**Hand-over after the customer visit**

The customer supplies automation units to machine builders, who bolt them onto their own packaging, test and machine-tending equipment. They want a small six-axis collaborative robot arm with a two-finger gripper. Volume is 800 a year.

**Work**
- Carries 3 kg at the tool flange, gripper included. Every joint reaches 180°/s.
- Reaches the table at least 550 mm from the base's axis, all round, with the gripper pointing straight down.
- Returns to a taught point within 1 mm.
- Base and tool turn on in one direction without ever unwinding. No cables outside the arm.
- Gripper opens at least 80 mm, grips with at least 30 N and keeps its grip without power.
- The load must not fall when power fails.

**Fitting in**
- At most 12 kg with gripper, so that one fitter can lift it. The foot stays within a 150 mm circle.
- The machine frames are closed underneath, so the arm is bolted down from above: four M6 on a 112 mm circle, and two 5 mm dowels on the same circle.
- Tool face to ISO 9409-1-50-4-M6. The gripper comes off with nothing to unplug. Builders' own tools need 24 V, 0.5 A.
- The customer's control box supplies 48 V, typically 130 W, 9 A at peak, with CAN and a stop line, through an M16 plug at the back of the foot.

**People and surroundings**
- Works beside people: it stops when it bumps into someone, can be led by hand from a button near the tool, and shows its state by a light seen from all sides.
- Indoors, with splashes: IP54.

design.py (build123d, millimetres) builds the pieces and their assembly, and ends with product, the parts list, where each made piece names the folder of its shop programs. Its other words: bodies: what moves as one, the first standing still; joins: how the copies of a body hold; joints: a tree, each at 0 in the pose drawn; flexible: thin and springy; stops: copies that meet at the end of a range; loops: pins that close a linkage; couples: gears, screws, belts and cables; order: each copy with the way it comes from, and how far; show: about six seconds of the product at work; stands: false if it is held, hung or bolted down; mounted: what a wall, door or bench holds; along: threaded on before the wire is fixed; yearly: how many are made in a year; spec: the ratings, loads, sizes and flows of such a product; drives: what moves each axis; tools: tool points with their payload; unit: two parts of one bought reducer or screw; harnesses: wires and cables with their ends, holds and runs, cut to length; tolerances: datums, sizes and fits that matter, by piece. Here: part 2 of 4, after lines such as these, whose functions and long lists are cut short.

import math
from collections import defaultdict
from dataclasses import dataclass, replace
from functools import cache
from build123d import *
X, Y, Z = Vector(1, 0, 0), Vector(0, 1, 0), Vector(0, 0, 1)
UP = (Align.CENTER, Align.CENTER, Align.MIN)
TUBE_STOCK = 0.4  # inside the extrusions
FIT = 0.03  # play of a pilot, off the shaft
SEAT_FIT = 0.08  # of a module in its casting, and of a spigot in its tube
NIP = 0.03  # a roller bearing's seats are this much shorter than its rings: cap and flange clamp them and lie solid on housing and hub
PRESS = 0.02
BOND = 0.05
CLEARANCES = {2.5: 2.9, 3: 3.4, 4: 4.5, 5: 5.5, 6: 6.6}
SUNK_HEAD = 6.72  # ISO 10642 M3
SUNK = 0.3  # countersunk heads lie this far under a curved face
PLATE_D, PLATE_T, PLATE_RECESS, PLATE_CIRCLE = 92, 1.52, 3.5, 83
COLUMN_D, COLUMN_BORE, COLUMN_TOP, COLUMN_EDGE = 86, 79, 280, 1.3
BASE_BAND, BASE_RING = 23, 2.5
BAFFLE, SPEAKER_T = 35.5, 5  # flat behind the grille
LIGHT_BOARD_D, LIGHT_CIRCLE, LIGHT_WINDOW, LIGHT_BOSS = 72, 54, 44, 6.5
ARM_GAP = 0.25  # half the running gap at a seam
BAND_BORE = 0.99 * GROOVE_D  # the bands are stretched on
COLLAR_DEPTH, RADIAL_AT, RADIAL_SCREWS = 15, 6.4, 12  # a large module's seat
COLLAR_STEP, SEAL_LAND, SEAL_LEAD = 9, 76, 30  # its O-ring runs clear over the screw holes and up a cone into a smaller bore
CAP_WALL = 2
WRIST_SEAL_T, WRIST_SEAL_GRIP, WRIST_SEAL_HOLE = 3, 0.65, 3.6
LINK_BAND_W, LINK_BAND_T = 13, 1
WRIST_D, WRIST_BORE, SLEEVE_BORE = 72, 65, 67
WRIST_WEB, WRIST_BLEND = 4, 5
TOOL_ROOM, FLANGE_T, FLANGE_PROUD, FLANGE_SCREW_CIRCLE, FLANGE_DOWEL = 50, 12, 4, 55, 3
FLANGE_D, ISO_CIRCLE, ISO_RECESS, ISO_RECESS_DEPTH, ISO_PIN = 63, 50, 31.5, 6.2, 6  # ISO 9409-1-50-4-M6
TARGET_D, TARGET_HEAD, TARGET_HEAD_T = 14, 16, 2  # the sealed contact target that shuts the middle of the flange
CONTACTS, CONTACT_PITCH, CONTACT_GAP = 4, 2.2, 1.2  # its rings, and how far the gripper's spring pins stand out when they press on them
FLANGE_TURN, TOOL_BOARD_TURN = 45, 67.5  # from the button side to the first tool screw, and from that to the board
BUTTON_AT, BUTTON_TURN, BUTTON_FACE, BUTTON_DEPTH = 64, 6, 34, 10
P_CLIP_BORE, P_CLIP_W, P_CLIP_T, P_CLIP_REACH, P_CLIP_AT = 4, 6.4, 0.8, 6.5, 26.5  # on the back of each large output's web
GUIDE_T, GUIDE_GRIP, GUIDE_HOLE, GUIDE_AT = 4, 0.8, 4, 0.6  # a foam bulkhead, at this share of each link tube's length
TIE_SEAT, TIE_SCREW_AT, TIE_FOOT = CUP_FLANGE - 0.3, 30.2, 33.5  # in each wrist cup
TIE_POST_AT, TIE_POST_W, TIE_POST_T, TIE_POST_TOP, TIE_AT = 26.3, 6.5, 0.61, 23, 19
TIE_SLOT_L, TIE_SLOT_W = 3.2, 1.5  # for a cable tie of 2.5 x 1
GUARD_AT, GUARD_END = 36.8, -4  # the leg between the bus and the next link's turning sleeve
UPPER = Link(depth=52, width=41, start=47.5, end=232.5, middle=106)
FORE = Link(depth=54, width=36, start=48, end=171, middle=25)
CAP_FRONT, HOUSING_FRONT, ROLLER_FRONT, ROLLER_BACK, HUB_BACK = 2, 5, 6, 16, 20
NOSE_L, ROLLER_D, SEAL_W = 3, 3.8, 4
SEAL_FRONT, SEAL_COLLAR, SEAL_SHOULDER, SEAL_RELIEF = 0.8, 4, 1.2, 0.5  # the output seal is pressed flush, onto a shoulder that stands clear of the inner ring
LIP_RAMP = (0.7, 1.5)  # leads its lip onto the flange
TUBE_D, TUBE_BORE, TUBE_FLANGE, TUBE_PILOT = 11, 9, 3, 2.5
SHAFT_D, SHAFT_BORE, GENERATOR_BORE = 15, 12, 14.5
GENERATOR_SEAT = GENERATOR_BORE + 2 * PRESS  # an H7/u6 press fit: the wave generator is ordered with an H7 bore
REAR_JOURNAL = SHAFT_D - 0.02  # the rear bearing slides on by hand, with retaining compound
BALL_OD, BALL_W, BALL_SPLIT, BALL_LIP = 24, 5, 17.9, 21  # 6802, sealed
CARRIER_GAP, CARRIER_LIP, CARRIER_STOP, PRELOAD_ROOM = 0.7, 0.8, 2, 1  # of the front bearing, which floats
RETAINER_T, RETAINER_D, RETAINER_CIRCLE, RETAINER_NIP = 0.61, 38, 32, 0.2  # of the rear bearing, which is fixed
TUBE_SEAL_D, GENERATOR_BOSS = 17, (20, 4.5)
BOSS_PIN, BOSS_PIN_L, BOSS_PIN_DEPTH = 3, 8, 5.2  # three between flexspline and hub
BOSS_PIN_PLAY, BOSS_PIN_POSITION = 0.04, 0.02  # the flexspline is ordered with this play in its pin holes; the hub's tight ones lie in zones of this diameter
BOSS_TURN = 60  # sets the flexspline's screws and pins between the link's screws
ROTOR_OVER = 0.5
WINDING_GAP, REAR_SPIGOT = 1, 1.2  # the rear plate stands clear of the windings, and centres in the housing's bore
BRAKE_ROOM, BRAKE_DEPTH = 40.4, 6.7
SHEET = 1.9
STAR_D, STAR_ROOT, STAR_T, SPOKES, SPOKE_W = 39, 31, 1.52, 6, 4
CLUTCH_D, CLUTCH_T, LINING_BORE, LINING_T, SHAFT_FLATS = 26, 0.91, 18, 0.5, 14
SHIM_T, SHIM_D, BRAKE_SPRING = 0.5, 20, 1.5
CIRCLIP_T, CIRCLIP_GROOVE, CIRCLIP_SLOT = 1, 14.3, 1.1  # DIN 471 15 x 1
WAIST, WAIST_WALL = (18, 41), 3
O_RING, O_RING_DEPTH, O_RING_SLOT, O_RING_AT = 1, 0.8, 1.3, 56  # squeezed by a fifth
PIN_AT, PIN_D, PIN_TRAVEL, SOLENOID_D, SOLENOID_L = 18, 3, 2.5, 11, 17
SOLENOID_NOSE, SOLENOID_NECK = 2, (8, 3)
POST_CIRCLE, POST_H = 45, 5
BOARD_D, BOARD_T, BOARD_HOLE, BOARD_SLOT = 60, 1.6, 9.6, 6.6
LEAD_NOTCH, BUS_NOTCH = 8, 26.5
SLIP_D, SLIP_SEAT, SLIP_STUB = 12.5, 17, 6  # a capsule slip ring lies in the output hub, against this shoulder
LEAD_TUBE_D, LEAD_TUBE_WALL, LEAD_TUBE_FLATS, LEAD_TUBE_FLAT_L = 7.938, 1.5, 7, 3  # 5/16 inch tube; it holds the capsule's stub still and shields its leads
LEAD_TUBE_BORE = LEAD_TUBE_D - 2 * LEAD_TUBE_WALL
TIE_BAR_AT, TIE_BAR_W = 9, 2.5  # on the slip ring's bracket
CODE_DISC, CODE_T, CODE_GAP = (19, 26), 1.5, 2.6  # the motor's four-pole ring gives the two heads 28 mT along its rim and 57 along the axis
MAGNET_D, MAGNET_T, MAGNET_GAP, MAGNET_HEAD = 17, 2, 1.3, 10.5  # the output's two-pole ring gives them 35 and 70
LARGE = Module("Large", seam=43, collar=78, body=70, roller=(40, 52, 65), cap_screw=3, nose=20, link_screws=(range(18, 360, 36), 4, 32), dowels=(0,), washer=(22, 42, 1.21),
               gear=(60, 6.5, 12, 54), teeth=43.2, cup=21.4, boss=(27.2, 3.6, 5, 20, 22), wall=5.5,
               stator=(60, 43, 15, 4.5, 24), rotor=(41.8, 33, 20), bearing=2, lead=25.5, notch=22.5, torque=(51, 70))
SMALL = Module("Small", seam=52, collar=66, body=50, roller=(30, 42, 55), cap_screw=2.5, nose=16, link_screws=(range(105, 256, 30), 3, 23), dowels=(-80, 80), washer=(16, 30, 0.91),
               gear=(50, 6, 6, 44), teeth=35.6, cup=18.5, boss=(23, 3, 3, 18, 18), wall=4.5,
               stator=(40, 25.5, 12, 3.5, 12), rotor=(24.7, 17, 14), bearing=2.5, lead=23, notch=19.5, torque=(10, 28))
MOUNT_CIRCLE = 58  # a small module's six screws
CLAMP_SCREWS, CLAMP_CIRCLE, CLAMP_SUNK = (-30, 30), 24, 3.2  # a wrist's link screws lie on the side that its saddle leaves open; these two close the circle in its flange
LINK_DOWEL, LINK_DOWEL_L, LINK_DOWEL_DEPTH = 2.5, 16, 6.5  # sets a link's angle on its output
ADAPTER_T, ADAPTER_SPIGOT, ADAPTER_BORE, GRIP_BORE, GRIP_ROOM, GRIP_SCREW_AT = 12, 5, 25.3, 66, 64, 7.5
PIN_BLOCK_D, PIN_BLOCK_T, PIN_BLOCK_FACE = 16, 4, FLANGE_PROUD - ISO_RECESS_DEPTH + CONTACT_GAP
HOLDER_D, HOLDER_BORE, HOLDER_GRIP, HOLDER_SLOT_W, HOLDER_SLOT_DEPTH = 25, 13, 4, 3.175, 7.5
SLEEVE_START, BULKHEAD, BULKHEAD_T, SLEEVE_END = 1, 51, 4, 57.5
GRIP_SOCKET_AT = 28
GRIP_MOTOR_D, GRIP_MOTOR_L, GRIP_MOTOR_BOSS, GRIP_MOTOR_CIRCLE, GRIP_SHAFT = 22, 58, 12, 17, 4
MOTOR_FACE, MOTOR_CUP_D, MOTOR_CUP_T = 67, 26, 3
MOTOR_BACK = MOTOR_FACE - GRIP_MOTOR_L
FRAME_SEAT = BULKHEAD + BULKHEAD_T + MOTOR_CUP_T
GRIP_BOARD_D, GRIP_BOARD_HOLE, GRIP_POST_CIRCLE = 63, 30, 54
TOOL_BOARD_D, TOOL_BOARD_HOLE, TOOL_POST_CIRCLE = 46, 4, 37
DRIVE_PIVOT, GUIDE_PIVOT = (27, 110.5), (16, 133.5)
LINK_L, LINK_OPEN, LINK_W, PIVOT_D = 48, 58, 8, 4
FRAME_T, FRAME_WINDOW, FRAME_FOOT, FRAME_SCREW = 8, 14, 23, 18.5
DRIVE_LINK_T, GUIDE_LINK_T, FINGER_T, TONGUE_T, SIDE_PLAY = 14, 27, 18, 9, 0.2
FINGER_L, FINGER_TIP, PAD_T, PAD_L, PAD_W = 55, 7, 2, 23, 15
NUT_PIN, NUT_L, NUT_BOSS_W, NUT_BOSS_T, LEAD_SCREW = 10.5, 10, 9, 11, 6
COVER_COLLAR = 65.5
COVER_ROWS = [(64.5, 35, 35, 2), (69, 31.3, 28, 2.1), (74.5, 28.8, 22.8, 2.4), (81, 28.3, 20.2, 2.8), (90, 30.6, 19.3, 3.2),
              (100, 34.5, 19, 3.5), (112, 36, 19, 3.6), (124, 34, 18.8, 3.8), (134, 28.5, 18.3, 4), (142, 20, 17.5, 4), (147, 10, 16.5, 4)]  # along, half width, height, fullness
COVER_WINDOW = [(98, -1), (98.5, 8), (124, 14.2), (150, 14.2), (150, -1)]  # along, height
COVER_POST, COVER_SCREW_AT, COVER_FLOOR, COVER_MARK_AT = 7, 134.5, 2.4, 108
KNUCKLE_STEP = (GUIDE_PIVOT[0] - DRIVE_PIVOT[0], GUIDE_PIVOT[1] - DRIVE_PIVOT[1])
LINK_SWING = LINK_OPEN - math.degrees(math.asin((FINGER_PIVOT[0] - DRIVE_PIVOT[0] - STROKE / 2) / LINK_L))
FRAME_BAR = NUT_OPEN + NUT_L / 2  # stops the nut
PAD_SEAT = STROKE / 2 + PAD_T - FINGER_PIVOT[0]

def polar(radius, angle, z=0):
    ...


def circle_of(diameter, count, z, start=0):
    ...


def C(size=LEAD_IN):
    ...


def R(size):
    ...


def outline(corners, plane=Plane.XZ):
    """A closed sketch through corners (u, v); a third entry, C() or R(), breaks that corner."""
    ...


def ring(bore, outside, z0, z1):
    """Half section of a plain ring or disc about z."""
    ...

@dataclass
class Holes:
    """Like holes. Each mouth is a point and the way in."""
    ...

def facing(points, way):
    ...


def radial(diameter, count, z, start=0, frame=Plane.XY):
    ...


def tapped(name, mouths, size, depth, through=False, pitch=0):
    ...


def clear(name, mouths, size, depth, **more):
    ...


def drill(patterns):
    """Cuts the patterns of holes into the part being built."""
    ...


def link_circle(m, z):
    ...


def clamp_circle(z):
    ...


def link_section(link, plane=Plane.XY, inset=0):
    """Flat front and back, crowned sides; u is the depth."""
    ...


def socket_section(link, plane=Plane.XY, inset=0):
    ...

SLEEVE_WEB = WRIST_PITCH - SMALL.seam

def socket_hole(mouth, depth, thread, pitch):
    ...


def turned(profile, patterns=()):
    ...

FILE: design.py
def make_base_ring():
    return turned(ring(BAND_BORE, COLUMN_D, ARM_GAP, BASE_RING))


def link_band(link):
    with BuildPart() as band:
        extrude(link_section(link), LINK_BAND_W)
        extrude(link_section(link, inset=LINK_BAND_T + 0.2), LINK_BAND_W, mode=Mode.SUBTRACT)  # stretched on
    return band.part


def make_upper_arm_band():
    return link_band(UPPER)


def make_forearm_band():
    return link_band(FORE)


def wrist_seal_outline():
    """Shuts the way from the saddle's running gap into the cup, and grips the harness"""
    inner, outer = WRIST_D / 2 - 1 - WRIST_SEAL_GRIP, SLEEVE_WEB - WRIST_WEB + 2 * WRIST_SEAL_GRIP
    with BuildSketch() as seal:
        Rectangle(outer, WRIST_BORE - 1.5, align=(Align.MIN, Align.CENTER))
        Circle(inner, mode=Mode.SUBTRACT)
        fillet(seal.vertices().group_by(Axis.X)[-1], 3)
        fillet(seal.vertices().group_by(Axis.X)[0], 0.7)
        with Locations(((inner + outer) / 2, 0)):
            Circle(WRIST_SEAL_HOLE / 2, mode=Mode.SUBTRACT)
    return seal.sketch


def make_wrist_seal():
    with BuildPart() as seal:
        extrude(wrist_seal_outline(), WRIST_SEAL_T)
    return seal.part


# ================================================================ what holds the bus
def cable_guide_outline(link):
    """Keeps the bus off the tube's walls. A draw cord is left through it when the link is bonded."""
    with BuildSketch() as guide:
        add(socket_section(link, inset=TUBE_STOCK - GUIDE_GRIP))
        Circle(GUIDE_HOLE / 2, mode=Mode.SUBTRACT)
    return guide.sketch


def flat(sketch, thickness):
    with BuildPart() as piece:
        extrude(sketch, thickness)
    return piece.part


def make_upper_arm_cable_guide():
    return flat(cable_guide_outline(UPPER), GUIDE_T)


def make_forearm_cable_guide():
    return flat(cable_guide_outline(FORE), GUIDE_T)


def tie_post(foot_end):
    """A strip that is screwed to a cup's floor and bent up beside the module, with a waist for a cable tie."""
    x, z, t = TIE_POST_AT, TIE_SEAT, TIE_POST_T
    with BuildPart() as post:
        extrude(outline([(x + t, z + t, R(t)), (x + t, TIE_POST_TOP), (x, TIE_POST_TOP), (x, z, R(2 * t)), *foot_end]), TIE_POST_W / 2, both=True)
        with Locations(*[(x, side * TIE_POST_W / 2, TIE_AT) for side in (1, -1)]):
            Box(4 * t, 2 * TIE_SLOT_W, TIE_SLOT_L, mode=Mode.SUBTRACT)
        drill([clear("tie post screw", facing([(TIE_SCREW_AT, 0, z)], Z), 2.5, t)])
    return post.part


def make_tie_post():
    return tie_post([(TIE_FOOT, TIE_SEAT), (TIE_FOOT, TIE_SEAT + TIE_POST_T)])


def make_cable_guard():
    x, z, t = GUARD_AT, TIE_SEAT, TIE_POST_T
    return tie_post([(x, z, R(t)), (x, GUARD_END), (x + t, GUARD_END), (x + t, z + t, R(2 * t))])


# ================================================================ joint modules, made pieces
def cap_circle(m, z):
    return circle_of((m.roller[2] + m.collar) / 2, 8, z, 22.5)


def plate_circle(m, z):
    return circle_of((m.stator[0] + m.body) / 2, 3, z)


def spline_circle(m, z):
    return circle_of(m.gear[3], m.gear[2], z)


def boss_circle(m, z):
    return circle_of(m.boss[3], 6, z, BOSS_TURN)


def pin_circle(m, z):
    return circle_of(m.boss[4], 3, z, BOSS_TURN + 30)


def retainer_circle(z):
    return circle_of(RETAINER_CIRCLE, 4, z, 45)


def dowel_places(m, z):
    return [polar(m.link_screws[2] / 2, -angle, z) for angle in m.dowels]


def dowel_hole(m, z, depth, through):
    """Tight in flange and hub, which so stay together until the link is screwed on."""
    return Holes("dowel", facing(dowel_places(m, z), Z), LINK_DOWEL - PRESS, depth, through, reamed=True)


def housing_profile(m):
    """The wall behind the gear is open wide enough to pass the wave generator."""
    roller, collar, body, gear = m.roller[2] / 2, (m.collar - SEAT_FIT) / 2, (m.body - SEAT_FIT) / 2, m.gear[0] / 2
    stator, relief, way, wall = (m.stator[0] + BOND) / 2, m.teeth / 2 + 1, m.teeth / 2 + 0.2, m.wall_z
    land, step = (SEAL_LAND - SEAT_FIT) / 2, m.seam + COLLAR_STEP
    seat = [(collar, step, C()), (land, step), (land, m.collar_z, C(0.3))] if m is LARGE else [(collar, m.collar_z, C())]
    return outline([(roller, HOUSING_FRONT, C(0.3)), (collar, HOUSING_FRONT, C(0.3)), *seat, (body, m.collar_z), (body, m.rear_z, C(0.3)),
                    (stator, m.rear_z, C(0.3)), (stator, m.stack_z), (stator - 0.6, m.stack_z), (stator - 0.6, wall + m.wall),
                    (m.carrier / 2, wall + m.wall, C(0.3)), (m.carrier / 2, wall + CARRIER_STOP), (way, wall + CARRIER_STOP),
                    (way, wall + 1), (relief, wall + 1), (relief, wall), (gear, wall), (gear, ROLLER_BACK - NIP, C(0.3)), (roller, ROLLER_BACK - NIP)])


def housing_grooves(m):
    """Diameter, from, to: the waist that saves weight, and a large module's O-ring behind its screws."""
    seal = (SEAL_LAND - 2 * O_RING_DEPTH, O_RING_AT - O_RING_SLOT / 2, O_RING_AT + O_RING_SLOT / 2)
    return [(m.gear[0] + 2 * WAIST_WALL, *WAIST), *[seal] * (m is LARGE)]


def housing_holes(m):
    mount = radial(m.collar, RADIAL_SCREWS, m.seam + RADIAL_AT, 15) if m is LARGE else facing(circle_of(MOUNT_CIRCLE, 6, m.collar_z, 30), -Z)
    return [tapped("cap screws", facing(cap_circle(m, HOUSING_FRONT), Z), m.cap_screw, 6), tapped("spline screws", facing(spline_circle(m, m.wall_z), Z), 3, m.wall if m is LARGE else 7, through=m is LARGE),
            tapped("plate screws", facing(plate_circle(m, m.rear_z), -Z), 2.5, 6 if m is LARGE else 6.5), tapped("mounting screws", mount, 3, 6.2 if m is LARGE else 7.2)]


def lead_notch(end, z=0):
    """The way for the phase leads, open to the rim."""
    with BuildSketch(Plane.XY.offset(z)) as notch:
        with Locations((0, -end - 15)):
            SlotOverall(30, LEAD_NOTCH, rotation=90)
    return notch.sketch


def housing(m):
    with BuildPart() as case:
        revolve(housing_profile(m), Axis.Z)
        for floor, z0, z1 in housing_grooves(m):
            revolve(ring(floor, m.collar, z0, z1), Axis.Z, mode=Mode.SUBTRACT)
        drill(housing_holes(m))
        if m is SMALL:  # the stator's lead tab lies in the wall
            with Locations((0, -m.lead, m.winding_z - 2.5)):
                Box(LEAD_NOTCH, 10, 10, align=UP, mode=Mode.SUBTRACT)
    return case.part


def bearing_cap_profile(m):
    seal, spigot, rim = m.roller[1] / 2, (m.roller[2] - FIT) / 2, (m.collar - SEAT_FIT) / 2
    collar, shoulder, floor, relief = seal + SEAL_COLLAR, seal - SEAL_SHOULDER, SEAL_FRONT + SEAL_W, ROLLER_FRONT - SEAL_RELIEF
    return outline([(seal, SEAL_FRONT, C(0.3)), (collar, SEAL_FRONT, C(0.3)), (collar, CAP_FRONT), (rim, CAP_FRONT, C(0.3)), (rim, HOUSING_FRONT), (spigot, HOUSING_FRONT),
                    (spigot, ROLLER_FRONT, C(0.3)), (seal + SEAL_RELIEF, ROLLER_FRONT), (seal, relief), (shoulder, relief), (shoulder, floor), (seal, floor)])


def bearing_cap_holes(m):
    return [clear("cap screws", facing(cap_circle(m, CAP_FRONT), Z), m.cap_screw, HOUSING_FRONT - CAP_FRONT)]


def hub_profile(m):
    nose, seat, capsule, shoulder = (m.nose - FIT) / 2, m.roller[0] / 2, (SLIP_D + BOND) / 2, ROLLER_BACK - NIP
    return outline([(capsule, -NOSE_L, C(0.3)), (nose, -NOSE_L, C()), (nose, ROLLER_FRONT), (seat, ROLLER_FRONT, C()), (seat, shoulder, R(0.4)), (seat + 2.5, shoulder),
                    (seat + 2.5, HUB_BACK - 0.5, C(0.3)), (m.boss[0] / 2, HUB_BACK - 0.5), (m.boss[0] / 2, HUB_BACK), (TUBE_D / 2, HUB_BACK, C(0.3)),
                    (TUBE_D / 2, SLIP_SEAT), (capsule, SLIP_SEAT)])


def hub_holes(m):
    return [tapped("link screws", facing(link_circle(m, ROLLER_FRONT) + clamp_circle(ROLLER_FRONT) * (m is SMALL), Z), m.link_screws[1], 8.9 if m is LARGE else 5.9),
            dowel_hole(m, ROLLER_FRONT, LINK_DOWEL_DEPTH, False),
            tapped("flexspline screws", facing(boss_circle(m, HUB_BACK), -Z), m.boss[2], 8.7 if m is LARGE else 6.9),
            Holes("flexspline pins", facing(pin_circle(m, HUB_BACK), -Z), BOSS_PIN - PRESS, BOSS_PIN_DEPTH, through=False, reamed=True)]


def hub_tolerances(m):
    """The holes of the flexspline's pins are reamed in one set-up."""
    return {"features": [{"at": list(at), "size": "H7", "position": BOSS_PIN_POSITION} for at in pin_circle(m, HUB_BACK - BOSS_PIN_DEPTH / 2)]}


def output_flange_profile(m):
    r = m.roller[0] / 2 + 2.5
    return outline([(m.nose / 2, 0, C(0.3)), (r - LIP_RAMP[0], 0), (r, LIP_RAMP[1]), (r, ROLLER_FRONT, C(0.3)), (m.nose / 2, ROLLER_FRONT, C())])


def output_flange_holes(m):
    clamps = [clear("clamp screws", facing(clamp_circle(0), Z), 3, ROLLER_FRONT, counterbore=(6, CLAMP_SUNK))] * (m is SMALL)
    return [clear("link screws", facing(link_circle(m, 0), Z), m.link_screws[1], ROLLER_FRONT), *clamps, dowel_hole(m, 0, ROLLER_FRONT, True)]


def washer_ring_outline(m):
    """Spreads the pull of the link screws over the link's web."""
    with BuildSketch() as washer:
        add(round_outline(m.washer[1], m.washer[0]))
        with Locations(*link_circle(m, 0), *clamp_circle(0) * (m is SMALL)):
            Circle(m.link_screws[1] / 2 + 0.15, mode=Mode.SUBTRACT)
    return washer.sketch


def bearing_carrier_profile(m):
    rim, boss, front, stop = (m.carrier - FIT) / 2, BALL_OD / 2 + 1.5, m.wall_z + CARRIER_GAP, m.wall_z + CARRIER_STOP
    back, end = m.wall_z + m.wall, m.front_bearing_z + BALL_W
    return outline([(BALL_LIP / 2, front), (boss, front, C(0.3)), (boss, stop), (rim, stop, C(0.3)), (rim, back, C(0.3)), (boss, back), (boss, end, C(0.3)),
                    (BALL_OD / 2, end, C(0.3)), (BALL_OD / 2, front + CARRIER_LIP), (BALL_LIP / 2, front + CARRIER_LIP)])


def shaft_end(m):
    return m.board_z - MAGNET_GAP - MAGNET_T - 0.5


def shaft_profile(m):
    bore, nose, journal, seat = SHAFT_BORE / 2, GENERATOR_SEAT / 2, (SHAFT_D + PRESS / 2) / 2, (m.rotor[1] - FIT) / 2
    front, rear, magnets, shoulder = m.front_bearing_z + BALL_W, m.rear_bearing_z, m.stack_z - ROTOR_OVER, SHAFT_D / 2 + 1
    end = m.stack_z + m.stator[2] + ROTOR_OVER
    step = [(seat, end, C()), (shoulder, end), (shoulder, rear)] if seat > shoulder else [(seat, rear, C(0.2))]
    return outline([(bore, m.spline_z), (nose, m.spline_z, C(0.3)), (nose, front - BALL_W), (journal, front - BALL_W + 0.5), (journal, front), (shoulder, front),
                    (shoulder, magnets - 0.7), (seat + 0.8, magnets - 0.7), (seat + 0.8, magnets), (seat, magnets), *step, (REAR_JOURNAL / 2, rear),
                    (REAR_JOURNAL / 2, shaft_end(m), C(0.3)), (bore, shaft_end(m))])


def shaft_tolerances(m):
    """The wave generator's seat drives by its press fit alone."""
    return {"features": [{"at": [GENERATOR_SEAT / 2, 0, m.spline_z + m.gear[1] / 2], "size": "js6"}]}


def circlip_grooves(m):
    """Diameter, from, to: behind the fixed bearing, and behind the brake's spring."""
    return [(CIRCLIP_GROOVE, z + CIRCLIP_T - CIRCLIP_SLOT, z + CIRCLIP_T) for z in (m.retainer_z, m.circlip_z)]


def motor_shaft(m):
    with BuildPart() as shaft:
        revolve(shaft_profile(m), Axis.Z)
        for floor, z0, z1 in circlip_grooves(m):
            revolve(ring(floor, SHAFT_D + 1, z0, z1), Axis.Z, mode=Mode.SUBTRACT)
        with Locations(*circle_of(SHAFT_FLATS + 2, 2, m.retainer_z + CIRCLIP_T / 2)):  # flats for the clutch discs
            Box(2, SHAFT_D, 12, align=UP, mode=Mode.SUBTRACT)
    return shaft.part


def cable_tube_profile(m):
    r, face, end = (TUBE_D - FIT) / 2, HUB_BACK + m.boss[1], m.board_z - MAGNET_GAP
    rim = m.boss[3] / 2 + CLEARANCES[m.boss[2]] / 2 + 0.75 * m.boss[2]
    return outline([(TUBE_BORE / 2, HUB_BACK - TUBE_PILOT, C(0.3)), (r, HUB_BACK - TUBE_PILOT, C(0.3)), (r, face), (rim, face, C(0.3)), (rim, face + TUBE_FLANGE, C(0.3)), (r, face + TUBE_FLANGE),
                    (r, end, C(0.3)), (TUBE_BORE / 2, end)])


def cable_tube_holes(m):
    return [clear("flexspline screws", facing(boss_circle(m, HUB_BACK + m.boss[1]), Z), m.boss[2], TUBE_FLANGE)]


def lead_tube_profile(m):
    bore, r, start = LEAD_TUBE_BORE / 2, LEAD_TUBE_D / 2, SLIP_SEAT + 0.5
    return outline([(bore, start), (r, start), (r, m.lead_tube_z), (bore, m.lead_tube_z, C())])


def lead_tube(m):
    with BuildPart() as tube:
        revolve(lead_tube_profile(m), Axis.Z)
        with Locations(*circle_of(LEAD_TUBE_FLATS + 2, 2, m.lead_tube_z - LEAD_TUBE_FLAT_L)):
            Box(2, LEAD_TUBE_D, LEAD_TUBE_FLAT_L, align=UP, mode=Mode.SUBTRACT)
    return tube.part


def rear_plate_profile(m):
    spigot, rim, boss = m.stator[0] / 2, m.body / 2 - 0.1, BALL_OD / 2 + 1.5 if m is SMALL else BRAKE_ROOM / 2 + 1.8
    nose, front, floor = m.rear_bearing_z - 1, m.winding_z + WINDING_GAP, m.retainer_z - RETAINER_NIP
    return outline([(BALL_LIP / 2, nose), (boss, nose, C(0.3)), (boss, front), (spigot, front, C(0.3)), (spigot, m.rear_z), (rim, m.rear_z), (rim, m.screen_z, C(0.3)),
                    (BRAKE_ROOM / 2, m.screen_z), (BRAKE_ROOM / 2, floor), (BALL_OD / 2, floor, C(0.3)), (BALL_OD / 2, m.rear_bearing_z), (BALL_LIP / 2, m.rear_bearing_z)])


def rear_plate_holes(m):
    floor, front, rim = m.retainer_z - RETAINER_NIP, m.winding_z + WINDING_GAP, m.screen_z - m.rear_z
    return [clear("plate screws", facing(plate_circle(m, m.screen_z), -Z), 2.5, rim),
            tapped("board posts", facing(circle_of(POST_CIRCLE, 4, m.screen_z, 45), -Z), 2.5, 5.5 if m is LARGE else rim, through=m is SMALL),
            tapped("retainer screws", facing(retainer_circle(floor), -Z), 2.5, floor - (m.rear_bearing_z - 1 if m is LARGE else front), through=True)]

def rear_plate(m):
    with BuildPart() as plate:
        revolve(rear_plate_profile(m), Axis.Z)
        drill(rear_plate_holes(m))
        extrude(lead_notch(m.plate_notch, m.screen_z), -12, mode=Mode.SUBTRACT)
    return plate.part


def screen_holes(m):
    return [tapped("solenoid thread", facing([(0, PIN_AT, SHEET)], -Z), 6, SHEET, through=True, pitch=0.5)]


def screen_blank(m):
    with BuildSketch() as blank:
        Circle(m.body / 2 - 0.1)
        Circle(BALL_OD / 2, mode=Mode.SUBTRACT)
        with Locations(*plate_circle(m, 0), *circle_of(POST_CIRCLE, 4, 0, 45)):
            Circle(1.35, mode=Mode.SUBTRACT)
        add(lead_notch(m.notch), mode=Mode.SUBTRACT)
    return blank.sketch


def screen(m):
    with BuildPart() as disc:
        extrude(screen_blank(m), SHEET)
        drill(screen_holes(m))
    return disc.part


def make_large_housing():
    return housing(LARGE)


def make_small_housing():
    return housing(SMALL)


def make_large_bearing_cap():
    return turned(bearing_cap_profile(LARGE), bearing_cap_holes(LARGE))


def make_small_bearing_cap():
    return turned(bearing_cap_profile(SMALL), bearing_cap_holes(SMALL))


def make_large_output_hub():
    return turned(hub_profile(LARGE), hub_holes(LARGE))


def make_small_output_hub():
    return turned(hub_profile(SMALL), hub_holes(SMALL))


def make_large_output_flange():
    return turned(output_flange_profile(LARGE), output_flange_holes(LARGE))


def make_small_output_flange():
    return turned(output_flange_profile(SMALL), output_flange_holes(SMALL))


def make_large_bearing_carrier():
    return turned(bearing_carrier_profile(LARGE))


def make_small_bearing_carrier():
    return turned(bearing_carrier_profile(SMALL))


def make_large_motor_shaft():
    return motor_shaft(LARGE)


def make_small_motor_shaft():
    return motor_shaft(SMALL)


def make_large_cable_tube():
    return turned(cable_tube_profile(LARGE), cable_tube_holes(LARGE))


def make_small_cable_tube():
    return turned(cable_tube_profile(SMALL), cable_tube_holes(SMALL))


def make_large_lead_tube():
    return lead_tube(LARGE)


def make_small_lead_tube():
    return lead_tube(SMALL)


def make_large_washer_ring():
    return flat(washer_ring_outline(LARGE), LARGE.washer[2])


def make_small_washer_ring():
    return flat(washer_ring_outline(SMALL), SMALL.washer[2])


def make_large_rear_plate():
    return rear_plate(LARGE)


def make_small_rear_plate():
    return rear_plate(SMALL)


def make_large_magnetic_screen():
    return screen(LARGE)


def make_small_magnetic_screen():
    return screen(SMALL)


def make_brake_wheel():
    with BuildPart() as wheel:
        with BuildSketch():
            with PolarLocations(STAR_D / 4, SPOKES):
                Rectangle(STAR_D / 2, SPOKE_W)
            Circle(STAR_ROOT / 2)
            Circle(STAR_D / 2, mode=Mode.INTERSECT)
            Circle(SHAFT_D / 2 + 0.15, mode=Mode.SUBTRACT)
        extrude(amount=STAR_T)
    return wheel.part


def make_clutch_disc():
    with BuildPart() as disc:
        with BuildSketch():
            Circle(CLUTCH_D / 2)
        extrude(amount=CLUTCH_T)
        with BuildSketch():
            Circle(SHAFT_D / 2 + 0.05)
            Rectangle(SHAFT_FLATS + 0.1, CLUTCH_D, mode=Mode.INTERSECT)
        extrude(amount=CLUTCH_T, mode=Mode.SUBTRACT)
    return disc.part


def make_bearing_retainer():
    with BuildPart() as retainer:
        with BuildSketch():
            Circle(RETAINER_D / 2)
            Circle(BALL_OD / 2 - 1, mode=Mode.SUBTRACT)
            with Locations(*retainer_circle(0)):
                Circle(1.35, mode=Mode.SUBTRACT)
        extrude(amount=RETAINER_T)
    return retainer.part


def make_slip_ring_bracket():
    """The lead tube floats between its flats, and the arriving bus is tied to its bar."""
    with BuildPart() as bracket:
        with BuildSketch():
            Circle(LEAD_TUBE_D / 2 + 2.6)
            with PolarLocations(POST_CIRCLE / 4, 2, 45, 180):
                SlotCenterToCenter(POST_CIRCLE / 2, 6.5)
            edge = TIE_BAR_AT + TIE_BAR_W / 2
            Polygon((0, 0), (edge, edge), (-edge, edge), align=None)
            with PolarLocations(POST_CIRCLE / 2, 2, 45, 180):
                Circle(CLEARANCES[2.5] / 2, mode=Mode.SUBTRACT)
            with Locations((0, TIE_BAR_AT - (TIE_BAR_W + TIE_SLOT_W) / 2)):
                RectangleRounded(TIE_SLOT_L, TIE_SLOT_W, 0.3, mode=Mode.SUBTRACT)
            Rectangle(2, LEAD_TUBE_D, align=(Align.CENTER, Align.MAX), mode=Mode.SUBTRACT)  # lets the leads out
        extrude(amount=PLATE_T)
        with BuildSketch():
            Circle(LEAD_TUBE_D / 2 + 0.15)
            Rectangle(LEAD_TUBE_FLATS + 0.2, 2 * LEAD_TUBE_D, mode=Mode.INTERSECT)
        extrude(amount=PLATE_T, mode=Mode.SUBTRACT)
    return bracket.part


# ================================================================ bare circuit boards
def drive_board_outline():
    with BuildSketch() as board:
        Circle(BOARD_D / 2)
        Circle(BOARD_HOLE / 2, mode=Mode.SUBTRACT)
        Rectangle(BOARD_SLOT, PIN_AT, align=(Align.CENTER, Align.MIN), mode=Mode.SUBTRACT)  # lifted over the lead tube, the board slides off the leads
        add(lead_notch(SMALL.notch), mode=Mode.SUBTRACT)
        with Locations((0, PIN_AT + 10)):
            SlotCenterToCenter(20, SOLENOID_D + 1, rotation=90, mode=Mode.SUBTRACT)
        with Locations((BUS_NOTCH + 5, 0)):
            Circle(5, mode=Mode.SUBTRACT)
    return board.sketch


def round_outline(diameter, bore=0):
    with BuildSketch() as board:
        Circle(diameter / 2)
        if bore:
            Circle(bore / 2, mode=Mode.SUBTRACT)
    return board.sketch


DRIVE_POSTS = circle_of(POST_CIRCLE, 4, 0, 45)
LIGHT_POSTS = circle_of(LIGHT_CIRCLE, 3, 0, 90)
TOOL_POSTS = circle_of(TOOL_POST_CIRCLE, 3, 0, 45)
GRIP_POSTS = circle_of(GRIP_POST_CIRCLE, 3, 0, 90)


def bare_board(shape, posts):
    with BuildPart() as board:
        extrude(shape, BOARD_T)
        with Locations(*posts):
            Hole(2.7 / 2)
    return board.part


def make_drive_board():
    return bare_board(drive_board_outline(), DRIVE_POSTS)


def make_light_board():
    return bare_board(round_outline(LIGHT_BOARD_D), LIGHT_POSTS)


def make_tool_board():
    return bare_board(round_outline(TOOL_BOARD_D, TOOL_BOARD_HOLE), TOOL_POSTS)


def make_gripper_board():
    return bare_board(round_outline(GRIP_BOARD_D, GRIP_BOARD_HOLE), GRIP_POSTS)


# ================================================================ gripper: round pieces about z, flat ones with y along the tool
def adapter_profile():  # mates with ISO 9409-1-50-4-M6
    """The spigot's play takes up the scatter of the tight pin's place."""
    r, spigot, bore = (GRIP_BORE - FIT) / 2, (ISO_RECESS - SEAT_FIT) / 2, ADAPTER_BORE / 2
    return outline([(bore, -ADAPTER_SPIGOT, C()), (spigot, -ADAPTER_SPIGOT, C()), (spigot, 0), (r, 0, C(0.3)), (r, ADAPTER_T, C(0.3)), (17, ADAPTER_T, C(1)), (17, 2), (bore, 2, C(1))])


def adapter_holes():
    return [clear("tool screws", facing(circle_of(ISO_CIRCLE, 4, ADAPTER_T), -Z), 6, ADAPTER_T, counterbore=(11, 7)),
            Holes("tool pin", facing([polar(ISO_CIRCLE / 2, 45, ADAPTER_T)], -Z), ISO_PIN - PRESS, ADAPTER_T, reamed=True),
            tapped("sleeve screws", radial(GRIP_BORE, 3, GRIP_SCREW_AT - FLANGE_PROUD, -FLANGE_TURN), 3, 6)]


def make_gripper_adapter():
    return turned(adapter_profile(), adapter_holes())


def gripper_sleeve_profile():
    r, bore, room, boss = WRIST_D / 2, GRIP_BORE / 2, GRIP_ROOM / 2, MOTOR_CUP_D / 2
    front, shoulder = BULKHEAD + BULKHEAD_T, FLANGE_PROUD + ADAPTER_T
    return outline([(bore, SLEEVE_START, C()), (r, SLEEVE_START, C()), (r, SLEEVE_END, C()), (bore, SLEEVE_END, C(0.3)), (bore, front), (boss, front), (boss, BULKHEAD, C(0.3)),
                    (room, BULKHEAD), (room, shoulder), (bore, shoulder)])


GRIP_SOCKET_MOUTH = radial(WRIST_D, 1, GRIP_SOCKET_AT)


def gripper_sleeve_holes():
    front, wall = BULKHEAD + BULKHEAD_T, (WRIST_D - GRIP_BORE) / 2 + 0.5
    return [clear("frame screws", facing(circle_of(2 * FRAME_SCREW, 2, front), -Z), 4, BULKHEAD_T),
            tapped("board posts", facing([post + Z * front for post in GRIP_POSTS], -Z), 2.5, BULKHEAD_T, through=True),
            clear("sleeve screws", radial(WRIST_D, 3, GRIP_SCREW_AT), 3, wall, sink=SUNK_HEAD + 2 * SUNK), socket_hole(GRIP_SOCKET_MOUTH, wall + (GRIP_BORE - GRIP_ROOM) / 2, 8, 0.5)]


def make_gripper_sleeve():
    return turned(gripper_sleeve_profile(), gripper_sleeve_holes())


def motor_cup_profile():
    r, bore, boss = (MOTOR_CUP_D - SEAT_FIT) / 2, GRIP_MOTOR_D / 2 + 0.25, GRIP_MOTOR_BOSS / 2 + 0.05
    seat, front = BULKHEAD + BULKHEAD_T, MOTOR_FACE + MOTOR_CUP_T
    return outline([(bore, BULKHEAD + 1, C(0.3)), (r, BULKHEAD + 1, C()), (r, seat), (FRAME_FOOT + 1, seat, C(0.3)), (FRAME_FOOT + 1, FRAME_SEAT, C(0.3)), (r, FRAME_SEAT),
                    (r, front, C()), (boss, front, C(0.3)), (boss, MOTOR_FACE, C(0.3)), (bore, MOTOR_FACE)])


def motor_cup_holes():
    return [clear("motor screws", facing(circle_of(GRIP_MOTOR_CIRCLE, 4, MOTOR_FACE + MOTOR_CUP_T, 45), -Z), 2.5, MOTOR_CUP_T),
            clear("frame screws", facing(circle_of(2 * FRAME_SCREW, 2, FRAME_SEAT), -Z), 4, MOTOR_CUP_T)]


def make_motor_cup():
    return turned(motor_cup_profile(), motor_cup_holes())


def contact_holder_profile():
    """Carries the spring pins on the back of the motor; the adapter's bore centres it on the flange's contacts"""
    r, block, bore, motor = HOLDER_D / 2, (PIN_BLOCK_D + BOND) / 2, HOLDER_BORE / 2, (GRIP_MOTOR_D + BOND) / 2
    seat, end = PIN_BLOCK_FACE + PIN_BLOCK_T, MOTOR_BACK + HOLDER_GRIP
    return outline([(block, PIN_BLOCK_FACE, C(0.3)), (r, PIN_BLOCK_FACE, C(1)), (r, end, C(0.3)), (motor, end, C(0.3)), (motor, MOTOR_BACK),
                    (bore, MOTOR_BACK, C(0.3)), (bore, seat), (block, seat)])


def make_contact_holder():
    with BuildPart() as holder:
        revolve(contact_holder_profile(), Axis.Z)
        with Locations((0, -HOLDER_D / 2, MOTOR_BACK + HOLDER_GRIP - HOLDER_SLOT_DEPTH)):  # way out for the leads
            Box(HOLDER_SLOT_W, HOLDER_D, HOLDER_SLOT_DEPTH, align=UP, mode=Mode.SUBTRACT)
    return holder.part


def frame_outline():
    (x, y), (u, v), foot = DRIVE_PIVOT, GUIDE_PIVOT, FRAME_SEAT
    half = [(FRAME_WINDOW, FRAME_BAR, R(3.5)), (FRAME_WINDOW, foot), (FRAME_FOOT, foot), (FRAME_FOOT, y - 11, R(5)), (x + 4.5, y - 3, R(4)), (x + 4.5, y + 4.5, R(4.5)),
            (u + 3.5, y + 4.5, R(3.5)), (u + 3.5, v + 4.5, R(4))]
    return outline([*half, *[(-corner[0], *corner[1:]) for corner in reversed(half)]], Plane.XY)


def pivot_holes(points, thickness, tight):
    return Holes("fixed pivots" if tight else "running pivots", facing([(*point, thickness / 2) for point in points], -Z), PIVOT_D + (-PRESS if tight else FIT), thickness, reamed=True)


def frame_holes():
    pivots = [(side * x, y) for x, y in (DRIVE_PIVOT, GUIDE_PIVOT) for side in (1, -1)]
    return [pivot_holes(pivots, FRAME_T, True), tapped("cover screws", facing([(0, COVER_SCREW_AT, FRAME_T / 2)], -Z), 2.5, FRAME_T, through=True),
            tapped("frame screws", facing([(side * FRAME_SCREW, FRAME_SEAT, 0) for side in (1, -1)], Y), 4, 10.2),
            Holes("bush seat", facing([(0, FRAME_BAR, 0)], Y), 5 - PRESS, 4, through=False, reamed=True)]


def make_gripper_frame():
    with BuildPart() as frame:
        extrude(frame_outline(), FRAME_T / 2, both=True)
        drill(frame_holes())
    return frame.part


def nut_outline():
    with BuildSketch() as nut:
        RectangleRounded(2 * FRAME_WINDOW - 0.2, NUT_L, 3.6)
    return nut.sketch


def nut_holes():
    return [Holes("crank pins", facing(circle_of(2 * NUT_PIN, 2, FRAME_T / 2), -Z), 3 - PRESS, FRAME_T, reamed=True),
            tapped("lead screw thread", facing([(0, -NUT_L / 2, 0)], Y), LEAD_SCREW, NUT_L, through=True)]


def make_gripper_nut():
    with BuildPart() as nut:
        extrude(nut_outline(), FRAME_T / 2, both=True)
        Box(NUT_BOSS_W, NUT_L, NUT_BOSS_T)
        drill(nut_holes())
    return nut.part


CRANK_TURN = 90 + LINK_OPEN - LINK_SWING / 2  # from the link to its crank
CRANK_SLOT, CRANK_L, CRANK_SLOT_W = DRIVE_PIVOT[0] - NUT_PIN - 0.3, 21.5, 3.05
DRIVE_FORK, TONGUE_L, GUIDE_WEB, FINGER_FORK = 13, 8, (8, 15), 13


def driving_link_outline():
    with BuildSketch() as link:
        with Locations((LINK_L / 2, 0)):
            SlotCenterToCenter(LINK_L, LINK_W)
        Rectangle(CRANK_L, LINK_W, CRANK_TURN, align=(Align.MIN, Align.CENTER))
        fillet(link.vertices().sort_by_distance(polar(LINK_W / 2, CRANK_TURN / 2))[0], 5)
    return link.sketch


def driving_link_holes():
    return [pivot_holes([(0, 0)], DRIVE_LINK_T, False), pivot_holes([(LINK_L, 0)], DRIVE_LINK_T, True)]


def make_driving_link():
    with BuildPart() as link:
        extrude(driving_link_outline(), DRIVE_LINK_T / 2, both=True)
        with BuildSketch():  # the nut's pin runs in the crank
            with Locations(polar(CRANK_SLOT + 5, CRANK_TURN)):
                SlotCenterToCenter(10, CRANK_SLOT_W, CRANK_TURN)
        extrude(amount=DRIVE_LINK_T, both=True, mode=Mode.SUBTRACT)
        with Locations((DRIVE_FORK, 0, 0)):  # fork over the frame
            Box(50, 50, FRAME_T + 2 * SIDE_PLAY, align=(Align.MAX, Align.CENTER, Align.CENTER), mode=Mode.SUBTRACT)
        with Locations(*[(LINK_L, 0, side * (TONGUE_T / 2 + 2)) for side in (1, -1)]):
            Box(2 * TONGUE_L, 2 * LINK_W, 4, mode=Mode.SUBTRACT)
        drill(driving_link_holes())
    return link.part


def guiding_link_outline():
    with BuildSketch() as link:
        with Locations((LINK_L / 2, 0)):
            SlotCenterToCenter(LINK_L, LINK_W)
    return link.sketch


def guiding_link_holes():
    return [pivot_holes([(0, 0), (LINK_L, 0)], GUIDE_LINK_T, False)]


def make_guiding_link():
    with BuildPart() as link:
        extrude(guiding_link_outline(), GUIDE_LINK_T / 2, both=True)
        for x, gap, side in ((GUIDE_WEB[0], FRAME_T, Align.MAX), (GUIDE_WEB[1], FINGER_T, Align.MIN)):
            with Locations((x, 0, 0)):
                Box(LINK_L, 2 * LINK_W, gap + 2 * SIDE_PLAY, align=(side, Align.CENTER, Align.CENTER), mode=Mode.SUBTRACT)
        drill(guiding_link_holes())
    return link.part


def finger_outline():
    u, v = KNUCKLE_STEP
    return outline([(-2.5, -6, R(4)), (7, -2.5, R(4)), (u + 5.2, v + 1, R(20)), (PAD_SEAT + FINGER_TIP, FINGER_L, R(3)), (PAD_SEAT, FINGER_L), (PAD_SEAT, FINGER_L - PAD_L - 3, R(3))], Plane.XY)


def finger_holes():
    return [pivot_holes([(0, 0)], FINGER_T, False), pivot_holes([KNUCKLE_STEP], FINGER_T, True)]


def finger_fork(plane=Plane.XY):
    with BuildSketch(plane) as fork:
        RectangleRounded(2 * FINGER_FORK, TONGUE_T + 2 * SIDE_PLAY, 3.5)
    return fork.sketch


def make_finger():
    with BuildPart() as finger:
        extrude(finger_outline(), FINGER_T / 2, both=True)
        extrude(finger_fork(Plane.YZ), 30, both=True, mode=Mode.SUBTRACT)
        drill(finger_holes())
    return finger.part


def make_finger_pad():
    with BuildPart() as pad:
        with BuildSketch():
            RectangleRounded(PAD_W, PAD_L, 1.5)
        extrude(amount=PAD_T)
    return pad.part


def cover_section(along, half, height, fullness, foot):
    """Half a superellipse that leans in for draft."""
    points = []
    for angle in range(0, 181, 12):
        c, s = math.cos(math.radians(angle)), abs(math.sin(math.radians(angle)))
        size = (abs(c) ** fullness + s ** fullness) ** (-1 / fullness)
        points.append(((half - 0.02 * height * s * size) * c * size, foot + (height - foot) * s * size))
    with BuildSketch(Plane.XZ.offset(-along)) as section:
        with BuildLine():
            Spline(*points)
            Line(points[-1], points[0])
        make_face()
    return section.sketch


def cover_ring(corners):
    """The upper half of a body of revolution about the tool's axis."""
    with BuildPart() as half:
        revolve(outline(corners, Plane.ZY.rotated((0, 180, 0))), Axis.Y)
        split(bisect_by=Plane.XY)
    return half.part


@cache
def cover_skin():
    lip, start = GRIP_BORE / 2 - 0.1, BULKHEAD + BULKHEAD_T + 0.2
    with BuildPart() as skin:
        loft([cover_section(*row, -1) for row in COVER_ROWS])
        split(bisect_by=Plane.XY)
        split(bisect_by=Plane((0, COVER_ROWS[-1][0] - 0.1, 0), z_dir=(0, -1, -0.04)))
        add(cover_ring([(0, start), (lip, start + 0.6), (lip, SLEEVE_END), (WRIST_D / 2, SLEEVE_END + 0.3), (WRIST_D / 2, COVER_COLLAR - 0.5), (30, COVER_COLLAR + 1), (0, COVER_COLLAR + 1)]))
    return skin.part


@cache
def cover_room():
    rows = []
    for before, row, after in zip([COVER_ROWS[0], *COVER_ROWS], COVER_ROWS, [*COVER_ROWS[1:], COVER_ROWS[-1]]):
        half, height = (row[k] - CAP_WALL * math.hypot(1, (after[k] - before[k]) / (after[0] - before[0])) for k in (1, 2))
        rows.append((row[0], half, height, row[3]))
    with BuildPart() as room:
        loft([cover_section(*row, -2) for row in rows])
        split(bisect_by=Plane((0, COVER_ROWS[-1][0] - CAP_WALL, 0), z_dir=(0, -1, -0.04)))
        revolve(outline([(0, 20), (GRIP_BORE / 2 - 1.5, 20), (GRIP_BORE / 2 - 1.5, COVER_ROWS[0][0] - 0.6), (GRIP_BORE / 2 - 4.5, COVER_ROWS[0][0] + 1.4), (0, COVER_ROWS[0][0] + 1.4)],
                        Plane.ZY.rotated((0, 180, 0))), Axis.Y)
    return room.part


def cover_windows():
    with BuildPart() as windows:
        extrude(outline(COVER_WINDOW, Plane.YZ), 45, both=True)
        extrude(outline([(-COVER_POST, -2), (COVER_POST, -2), (COVER_POST + 1, 20), (-COVER_POST - 1, 20)]), 200, both=True, mode=Mode.SUBTRACT)
    return windows.part


def cover_boss():
    return Pos(0, COVER_SCREW_AT) * turned(outline([(1.45, FRAME_T / 2), (4.2, FRAME_T / 2), (4.5, 17), (1.45, 17)]))


def cover_wells():
    """The screw's well and the round mark in the top."""
    with BuildPart() as wells:
        with Locations((0, COVER_SCREW_AT, FRAME_T / 2 + COVER_FLOOR)):
            Cone(2.6, 2.9, 15, align=UP)
        with Locations((0, COVER_MARK_AT, 18.4)):
            Cone(3.4, 3.6, 3, align=UP)
    return wells.part


def make_gripper_cover():
    with BuildPart() as cover:
        add(cover_skin())
        add(cover_room(), mode=Mode.SUBTRACT)
        add(cover_windows(), mode=Mode.SUBTRACT)
        add(cover_boss())
        add(cover_wells(), mode=Mode.SUBTRACT)
    return cover.part


# ================================================================ bought parts unless they stand outside
def screw(standard, size, length):
    r = size / 2
    head, high, key = {"ISO4762": {2.5: (4.5, 2.5, 2), 3: (5.5, 3, 2.5), 4: (7, 4, 3), 5: (8.5, 5, 4), 6: (10, 6, 5)},
                       "ISO7380": {2.5: (4.7, 1.4, 1.5), 3: (5.7, 1.65, 2), 4: (7.6, 2.2, 2.5)}, "ISO10642": {3: (SUNK_HEAD, 0, 2)}}[standard][size]
    crown = {"ISO4762": [(r, 0), (head / 2, 0), (head / 2, high, C(size / 10))], "ISO10642": [(r, r - head / 2), (head / 2, 0)],
             "ISO7380": [(r, 0), (head / 2, 0), (head / 2, 0.25), (0.4 * head, 0.6 * high), (0.24 * head, high)]}[standard]
    with BuildPart() as bolt:
        revolve(outline([(0, -length), (r, -length, C(0.3)), *crown, (0, high)]), Axis.Z)
        with BuildSketch(Plane.XY.offset(high)):
            RegularPolygon(key / 2, 6, major_radius=False)
        extrude(amount=-0.4 * size, mode=Mode.SUBTRACT)
    return bolt.part


def make_tapping_screw():
    return turned(outline([(0, -9.5), (0.2, -9.5), (1.1, -7.7), (1.1, 0), (2.1, 0), (2.1, 1), (1.4, 1.8), (0, 1.8)]))


def dowel(d, length):
    return turned(outline([(0, 0), (d / 2, 0, C(d / 10)), (d / 2, length, C(d / 10)), (0, length)]))


def make_standoff():
    with BuildPart() as post:
        with BuildSketch():
            RegularPolygon(2.25, 6, major_radius=False)
        extrude(amount=POST_H)
        revolve(ring(0, 2.5, -5, 0), Axis.Z)
        revolve(ring(0, 2.5, 0.8, POST_H), Axis.Z, mode=Mode.SUBTRACT)
    return post.part


def race(bore, outside, z0, z1, edge=0.3):
    return turned(outline([(bore / 2, z0, C(edge)), (outside / 2, z0, C(edge)), (outside / 2, z1, C(edge)), (bore / 2, z1, C(edge))]))


def roller_ring(m, outer):
    """A ring of the crossed roller bearing; the rollers are one ridge on the inner ring"""
    track, mid, h = m.roller[1] / 2 + (0.05 if outer else -0.05), (ROLLER_FRONT + ROLLER_BACK) / 2, 0.7 * ROLLER_D
    rim = m.roller[2 if outer else 0] / 2
    return turned(outline([(rim, ROLLER_FRONT, C()), (rim, ROLLER_BACK, C()), (track, ROLLER_BACK, C()), (track, mid + h), (track + h, mid), (track, mid - h), (track, ROLLER_FRONT, C())]))


def lip_seal(shaft, seat, z):  # lip and rim are drawn as fitted, without their oversize
    lip, rim = shaft / 2, seat / 2
    return turned(outline([(lip + 0.6, z), (rim, z), (rim, z + SEAL_W, C(0.3)), (rim - 1, z + SEAL_W), (rim - 1, z + 1), (lip + 1.4, z + 1), (lip + 0.8, z + 3.2), (lip, z + 3.2), (lip, z + 2.4)]))


def output_seal(m):
    return lip_seal(m.roller[0] + 5, m.roller[1], SEAL_FRONT)


def make_tube_seal():
    """Keeps the gear's grease out of the hollow motor shaft."""
    return lip_seal(TUBE_D, TUBE_SEAL_D, -SEAL_W)


def spline_holes(m):
    return [clear("spline screws", facing(spline_circle(m, m.spline_z), Z), 3, m.gear[1])]


def circular_spline(m):
    return turned(outline([(m.teeth / 2 + 0.05, m.spline_z), (m.gear[0] / 2, m.spline_z, C(0.2)), (m.gear[0] / 2, m.wall_z, C(0.6)), (m.teeth / 2 + 0.05, m.wall_z)]), spline_holes(m))


def flexspline(m):  # round and without its teeth
    r, t, low, boss = m.teeth / 2 - 0.15, 0.5, HUB_BACK, m.boss[0] / 2
    return turned(outline([(TUBE_D / 2, low), (boss, low), (boss, low + 0.2), (r - 0.2, low + 0.2, C(2)), (r - 0.2, m.spline_z - 0.5), (r, m.spline_z), (r, m.wall_z), (r - 0.2 - t, m.wall_z),
                           (r - 0.2 - t, low + 0.2 + t, C(1.7)), (boss, low + 0.2 + t), (boss, low + m.boss[1]), (TUBE_D / 2, low + m.boss[1], C(0.4))]),
                  [clear("flexspline screws", facing(boss_circle(m, low), Z), m.boss[2], m.boss[1]), Holes("pins", facing(pin_circle(m, low), Z), BOSS_PIN + BOSS_PIN_PLAY, m.boss[1], reamed=True)])


def wave_generator(m):
    r, balls, hub, top = m.teeth / 2 - 1, 0.41 * m.teeth, SHAFT_D / 2 + 1.2, m.wall_z - 0.3
    boss, mouth = GENERATOR_BOSS[0] / 2, m.spline_z - GENERATOR_BOSS[1]
    return turned(outline([(GENERATOR_BORE / 2, mouth + SEAL_W), (TUBE_SEAL_D / 2, mouth + SEAL_W), (TUBE_SEAL_D / 2, mouth, C(0.3)), (boss, mouth, C(0.3)), (boss, m.spline_z),
                           (r, m.spline_z, C(0.3)), (r, top), (balls + 1.2, top), (balls + 1.2, top - 1.5), (balls - 1.2, top - 1.5), (balls - 1.2, top),
                           (hub, top), (hub, m.front_bearing_z), (GENERATOR_BORE / 2, m.front_bearing_z, C(0.3))]))


def stator_stack(m):
    outside, bore, length, _, slots = m.stator
    with BuildPart() as stack:
        add(race(bore, outside, m.stack_z, m.stack_z + length))
        with Locations((0, 0, m.stack_z)), PolarLocations(bore / 2, slots):
            Box(2.4, 1.2, length, align=UP, mode=Mode.SUBTRACT)
    return stack.part


def stator_windings(m):
    outside, bore, length, turn, _ = m.stator
    with BuildPart() as windings:
        for z in (m.stack_z - turn, m.stack_z + length):
            add(race(bore + 3, outside - 3.6, z, z + turn, 0.8))
        if m is SMALL:
            with Locations((0, 2.5 - m.lead, m.winding_z - 2)):
                Box(LEAD_NOTCH - 1.5, 8, 2, align=UP)
    return windings.part


def magnet_rotor(m):
    outside, bore, poles = m.rotor
    with BuildPart() as rotor:
        add(race(bore, outside, m.stack_z - ROTOR_OVER, m.stack_z + m.stator[2] + ROTOR_OVER))
        with Locations((0, 0, m.stack_z - ROTOR_OVER)), PolarLocations(outside / 2, poles):
            Box(4, 0.5, m.stator[2] + 2 * ROTOR_OVER, align=UP, mode=Mode.SUBTRACT)
    return rotor.part


def make_motor_encoder_ring():
    """Its hub stands on the circlip, at z = 0."""
    foot, bore = LARGE.circlip_z + CIRCLIP_T, (SHAFT_D + BOND) / 2
    hub, top = shaft_end(LARGE) - foot, LARGE.board_z - CODE_GAP - foot
    inner, outer = (d / 2 for d in CODE_DISC)
    return turned(outline([(bore, 0), (inner + 1.5, 0), (inner + 1.5, top - CODE_T), (outer, top - CODE_T), (outer, top), (inner, top), (inner, hub), (bore, hub)]))


def make_brake_solenoid():
    r, nose, neck, coil = PIN_D / 2 + 0.03, PIN_D / 2 + 0.5, SOLENOID_NECK[0] / 2, SHEET + SOLENOID_NECK[1]
    return turned(outline([(r, -SOLENOID_NOSE), (nose, -SOLENOID_NOSE), (nose, 0), (3, 0), (3, SHEET), (neck, SHEET), (neck, coil), (SOLENOID_D / 2, coil), (SOLENOID_D / 2, SOLENOID_L, C()),
                           (0, SOLENOID_L), (0, 12), (2.55, 12), (2.55, 6 - PIN_TRAVEL), (r, 6 - PIN_TRAVEL)]))


def make_brake_pin():
    """Drawn pulled in; its spring lies inside the solenoid."""
    return turned(outline([(0, -SOLENOID_NOSE), (PIN_D / 2, -SOLENOID_NOSE, C(0.3)), (PIN_D / 2, 6), (2.5, 6), (2.5, 12), (0, 12)]))


def slip_ring_stator(capsule):
    """The capsule's shell. Brushes and bearings fill it round the rotor"""
    r, stub, back = SLIP_D / 2, LEAD_TUBE_BORE / 2, SLIP_SEAT - capsule.length
    return turned(outline([(0, back), (r, back, C()), (r, SLIP_SEAT, C(0.3)), (stub, SLIP_SEAT), (stub, SLIP_SEAT - 1), (stub + 0.55, SLIP_SEAT - 1), (stub + 0.55, back + 1.5), (0, back + 1.5)]))


def slip_ring_rotor(capsule):
    stub, back, front, end = (LEAD_TUBE_BORE - BOND) / 2, SLIP_SEAT - capsule.length + 1.55, SLIP_SEAT - 1.05, SLIP_SEAT + SLIP_STUB
    return turned(outline([(0, back), (stub + 0.5, back), (stub + 0.5, front), (stub, front), (stub, end, C(0.3)), (0, end)]))


def make_p_clip():
    """Drawn screwed shut, on the face z = 0; the bus runs along x."""
    r = P_CLIP_BORE / 2 + P_CLIP_T
    with BuildPart() as clip:
        with BuildSketch():
            Rectangle(P_CLIP_W, P_CLIP_REACH, align=(Align.CENTER, Align.MIN))
            with Locations((0, P_CLIP_REACH)):
                Circle(P_CLIP_W / 2)
                Circle(CLEARANCES[2.5] / 2, mode=Mode.SUBTRACT)
        extrude(amount=2 * P_CLIP_T)
        with Locations(Plane((0, 0, r), x_dir=Z, z_dir=X)):
            Cylinder(r, P_CLIP_W)
            Cylinder(P_CLIP_BORE / 2, P_CLIP_W, mode=Mode.SUBTRACT)
    return clip.part


def make_contact_target():
    """Flush with the floor of the flange's recess; grooves part its rings."""
    body, head, face = (TARGET_D - BOND) / 2, (TARGET_HEAD - BOND) / 2, FLANGE_T - ISO_RECESS_DEPTH
    with BuildPart() as target:
        revolve(outline([(0, 0), (body, 0, C(0.3)), (body, face - TARGET_HEAD_T), (head, face - TARGET_HEAD_T, C(0.3)), (head, face), (0, face)]), Axis.Z)
        for k in range(1, CONTACTS):
            groove = (2 * k - 1) * CONTACT_PITCH
            revolve(ring(groove - 0.7, groove + 0.7, face - 0.2, face), Axis.Z, mode=Mode.SUBTRACT)
    return target.part


def make_contact_block():  # its spring pins are drawn pressed in
    with BuildPart() as block:
        revolve(outline([(0, 0), (PIN_BLOCK_D / 2, 0), (PIN_BLOCK_D / 2, PIN_BLOCK_T, C(0.3)), (0, PIN_BLOCK_T)]), Axis.Z)
        with Locations(*[polar(k * CONTACT_PITCH, 120 * k, -CONTACT_GAP) for k in range(CONTACTS)]):
            Cylinder(0.45, CONTACT_GAP, align=UP)
    return block.part


def panel_plug(thread, behind, flats, collar, length, pins):
    """A round plug with pins that screws into a wall from outside; z points out. pins: circle and count of each ring of them."""
    r = thread / 2
    with BuildPart() as socket:
        revolve(outline([(0, -behind), (r, -behind), (r, length, C(0.3)), (r - 1, length), (r - 1, length - 6), (0, length - 6)]), Axis.Z)
        with BuildSketch():
            RegularPolygon(flats / 2, 6, major_radius=False)
        extrude(amount=collar)
        with Locations(*[at for circle, count in pins for at in circle_of(circle, count, length - 6)]):
            Cylinder(0.5, 4.5, align=UP)
    return socket.part

def make_button_body():
    return turned(outline([(0, -BUTTON_DEPTH), (6, -BUTTON_DEPTH), (6, 0), (7, 0), (7, 1.5, C()), (4.55, 1.5), (4.55, -5.5), (0, -5.5)]))


def make_button_cap():
    return turned(outline([(0, -4), (4.5, -4), (4.5, 1.8, C()), (0, 1.8)]))


def make_loudspeaker():
    with BuildPart() as speaker:
        with BuildSketch():
            RectangleRounded(32, 14, 3)
        extrude(amount=SPEAKER_T)
        with BuildSketch():
            RectangleRounded(29.5, 12, 2)
        extrude(amount=1, mode=Mode.SUBTRACT)
    return speaker.part


def gear_motor_holes():
    return [tapped("motor screws", facing(circle_of(GRIP_MOTOR_CIRCLE, 4, MOTOR_FACE, 45), -Z), 2.5, 4, through=True)]


def make_gripper_motor():
    r, face, boss, bore = GRIP_MOTOR_D / 2, MOTOR_FACE, GRIP_MOTOR_BOSS / 2, GRIP_SHAFT / 2 + 0.02
    return turned(outline([(0, MOTOR_BACK), (r, MOTOR_BACK, C(1)), (r, face, C()), (boss, face), (boss, face + 2),
                           (bore, face + 2), (bore, face - 8), (0, face - 8)]), gear_motor_holes())


def make_lead_screw():
    r, shaft = LEAD_SCREW / 2, GRIP_SHAFT / 2
    return turned(outline([(0, MOTOR_FACE - 7.95), (shaft, MOTOR_FACE - 7.95), (shaft, MOTOR_FACE + 4), (r, MOTOR_FACE + 4, C()),
                           (r, FRAME_BAR - 0.05, C(0.6)), (1.48, FRAME_BAR - 0.05), (1.48, FRAME_BAR + 4, C(0.3)), (0, FRAME_BAR + 4)]))


def ball_ring(rim, track):
    """The balls are one ridge on the inner ring"""
    mid = BALL_W / 2
    return turned(outline([(rim / 2, 0, C(0.3)), (rim / 2, BALL_W, C(0.3)), (track / 2, BALL_W), (track / 2, mid + 0.8), (track / 2 + 0.8, mid), (track / 2, mid - 0.8), (track / 2, 0)]))


def make_ball_bearing_inner_ring():
    return ball_ring(SHAFT_D, BALL_SPLIT)


def make_ball_bearing_outer_ring():
    return ball_ring(BALL_OD, BALL_SPLIT + 0.1)


def make_wave_spring():  # drawn as the room that it takes
    return turned(ring(BALL_LIP, BALL_OD - 0.2, 0, PRELOAD_ROOM))


def brake_spring():  # drawn as the room that it takes
    return turned(ring(SHAFT_D + 0.3, SHIM_D, 0, BRAKE_SPRING))


def make_brake_shim():
    return turned(ring(SHAFT_D + 0.1, SHIM_D, 0, SHIM_T))


def make_brake_lining():
    return turned(ring(LINING_BORE, CLUTCH_D, 0, LINING_T))


def make_circlip():  # DIN 471 15 x 1
    inner, back, lug, lug_w, gap, hole = CIRCLIP_GROOVE / 2, 2.2, 3.6, 3.4, 3.3, 1.7
    with BuildPart() as circlip:
        with BuildSketch():
            with Locations((0, 0.2 * back)):
                Circle(inner + 0.8 * back)
            Rectangle(gap + 2 * lug_w, inner + lug, align=(Align.CENTER, Align.MAX))
            Circle(inner + lug, mode=Mode.INTERSECT)
            Circle(inner, mode=Mode.SUBTRACT)
            Rectangle(gap, 2 * inner, align=(Align.CENTER, Align.MAX), mode=Mode.SUBTRACT)
            with PolarLocations(inner + lug / 2, 2, 248, 88):
                Circle(hole / 2, mode=Mode.SUBTRACT)
        extrude(amount=CIRCLIP_T)
    return circlip.part


def o_ring(bore, cord):
    with BuildPart() as seal:
        Torus((bore + cord) / 2, cord / 2)
    return seal.part


def make_output_encoder_ring():
    return turned(ring(TUBE_D + BOND, MAGNET_D, 0, MAGNET_T))


def make_bush():
    return race(3, 5, 0, 4, 0.2)
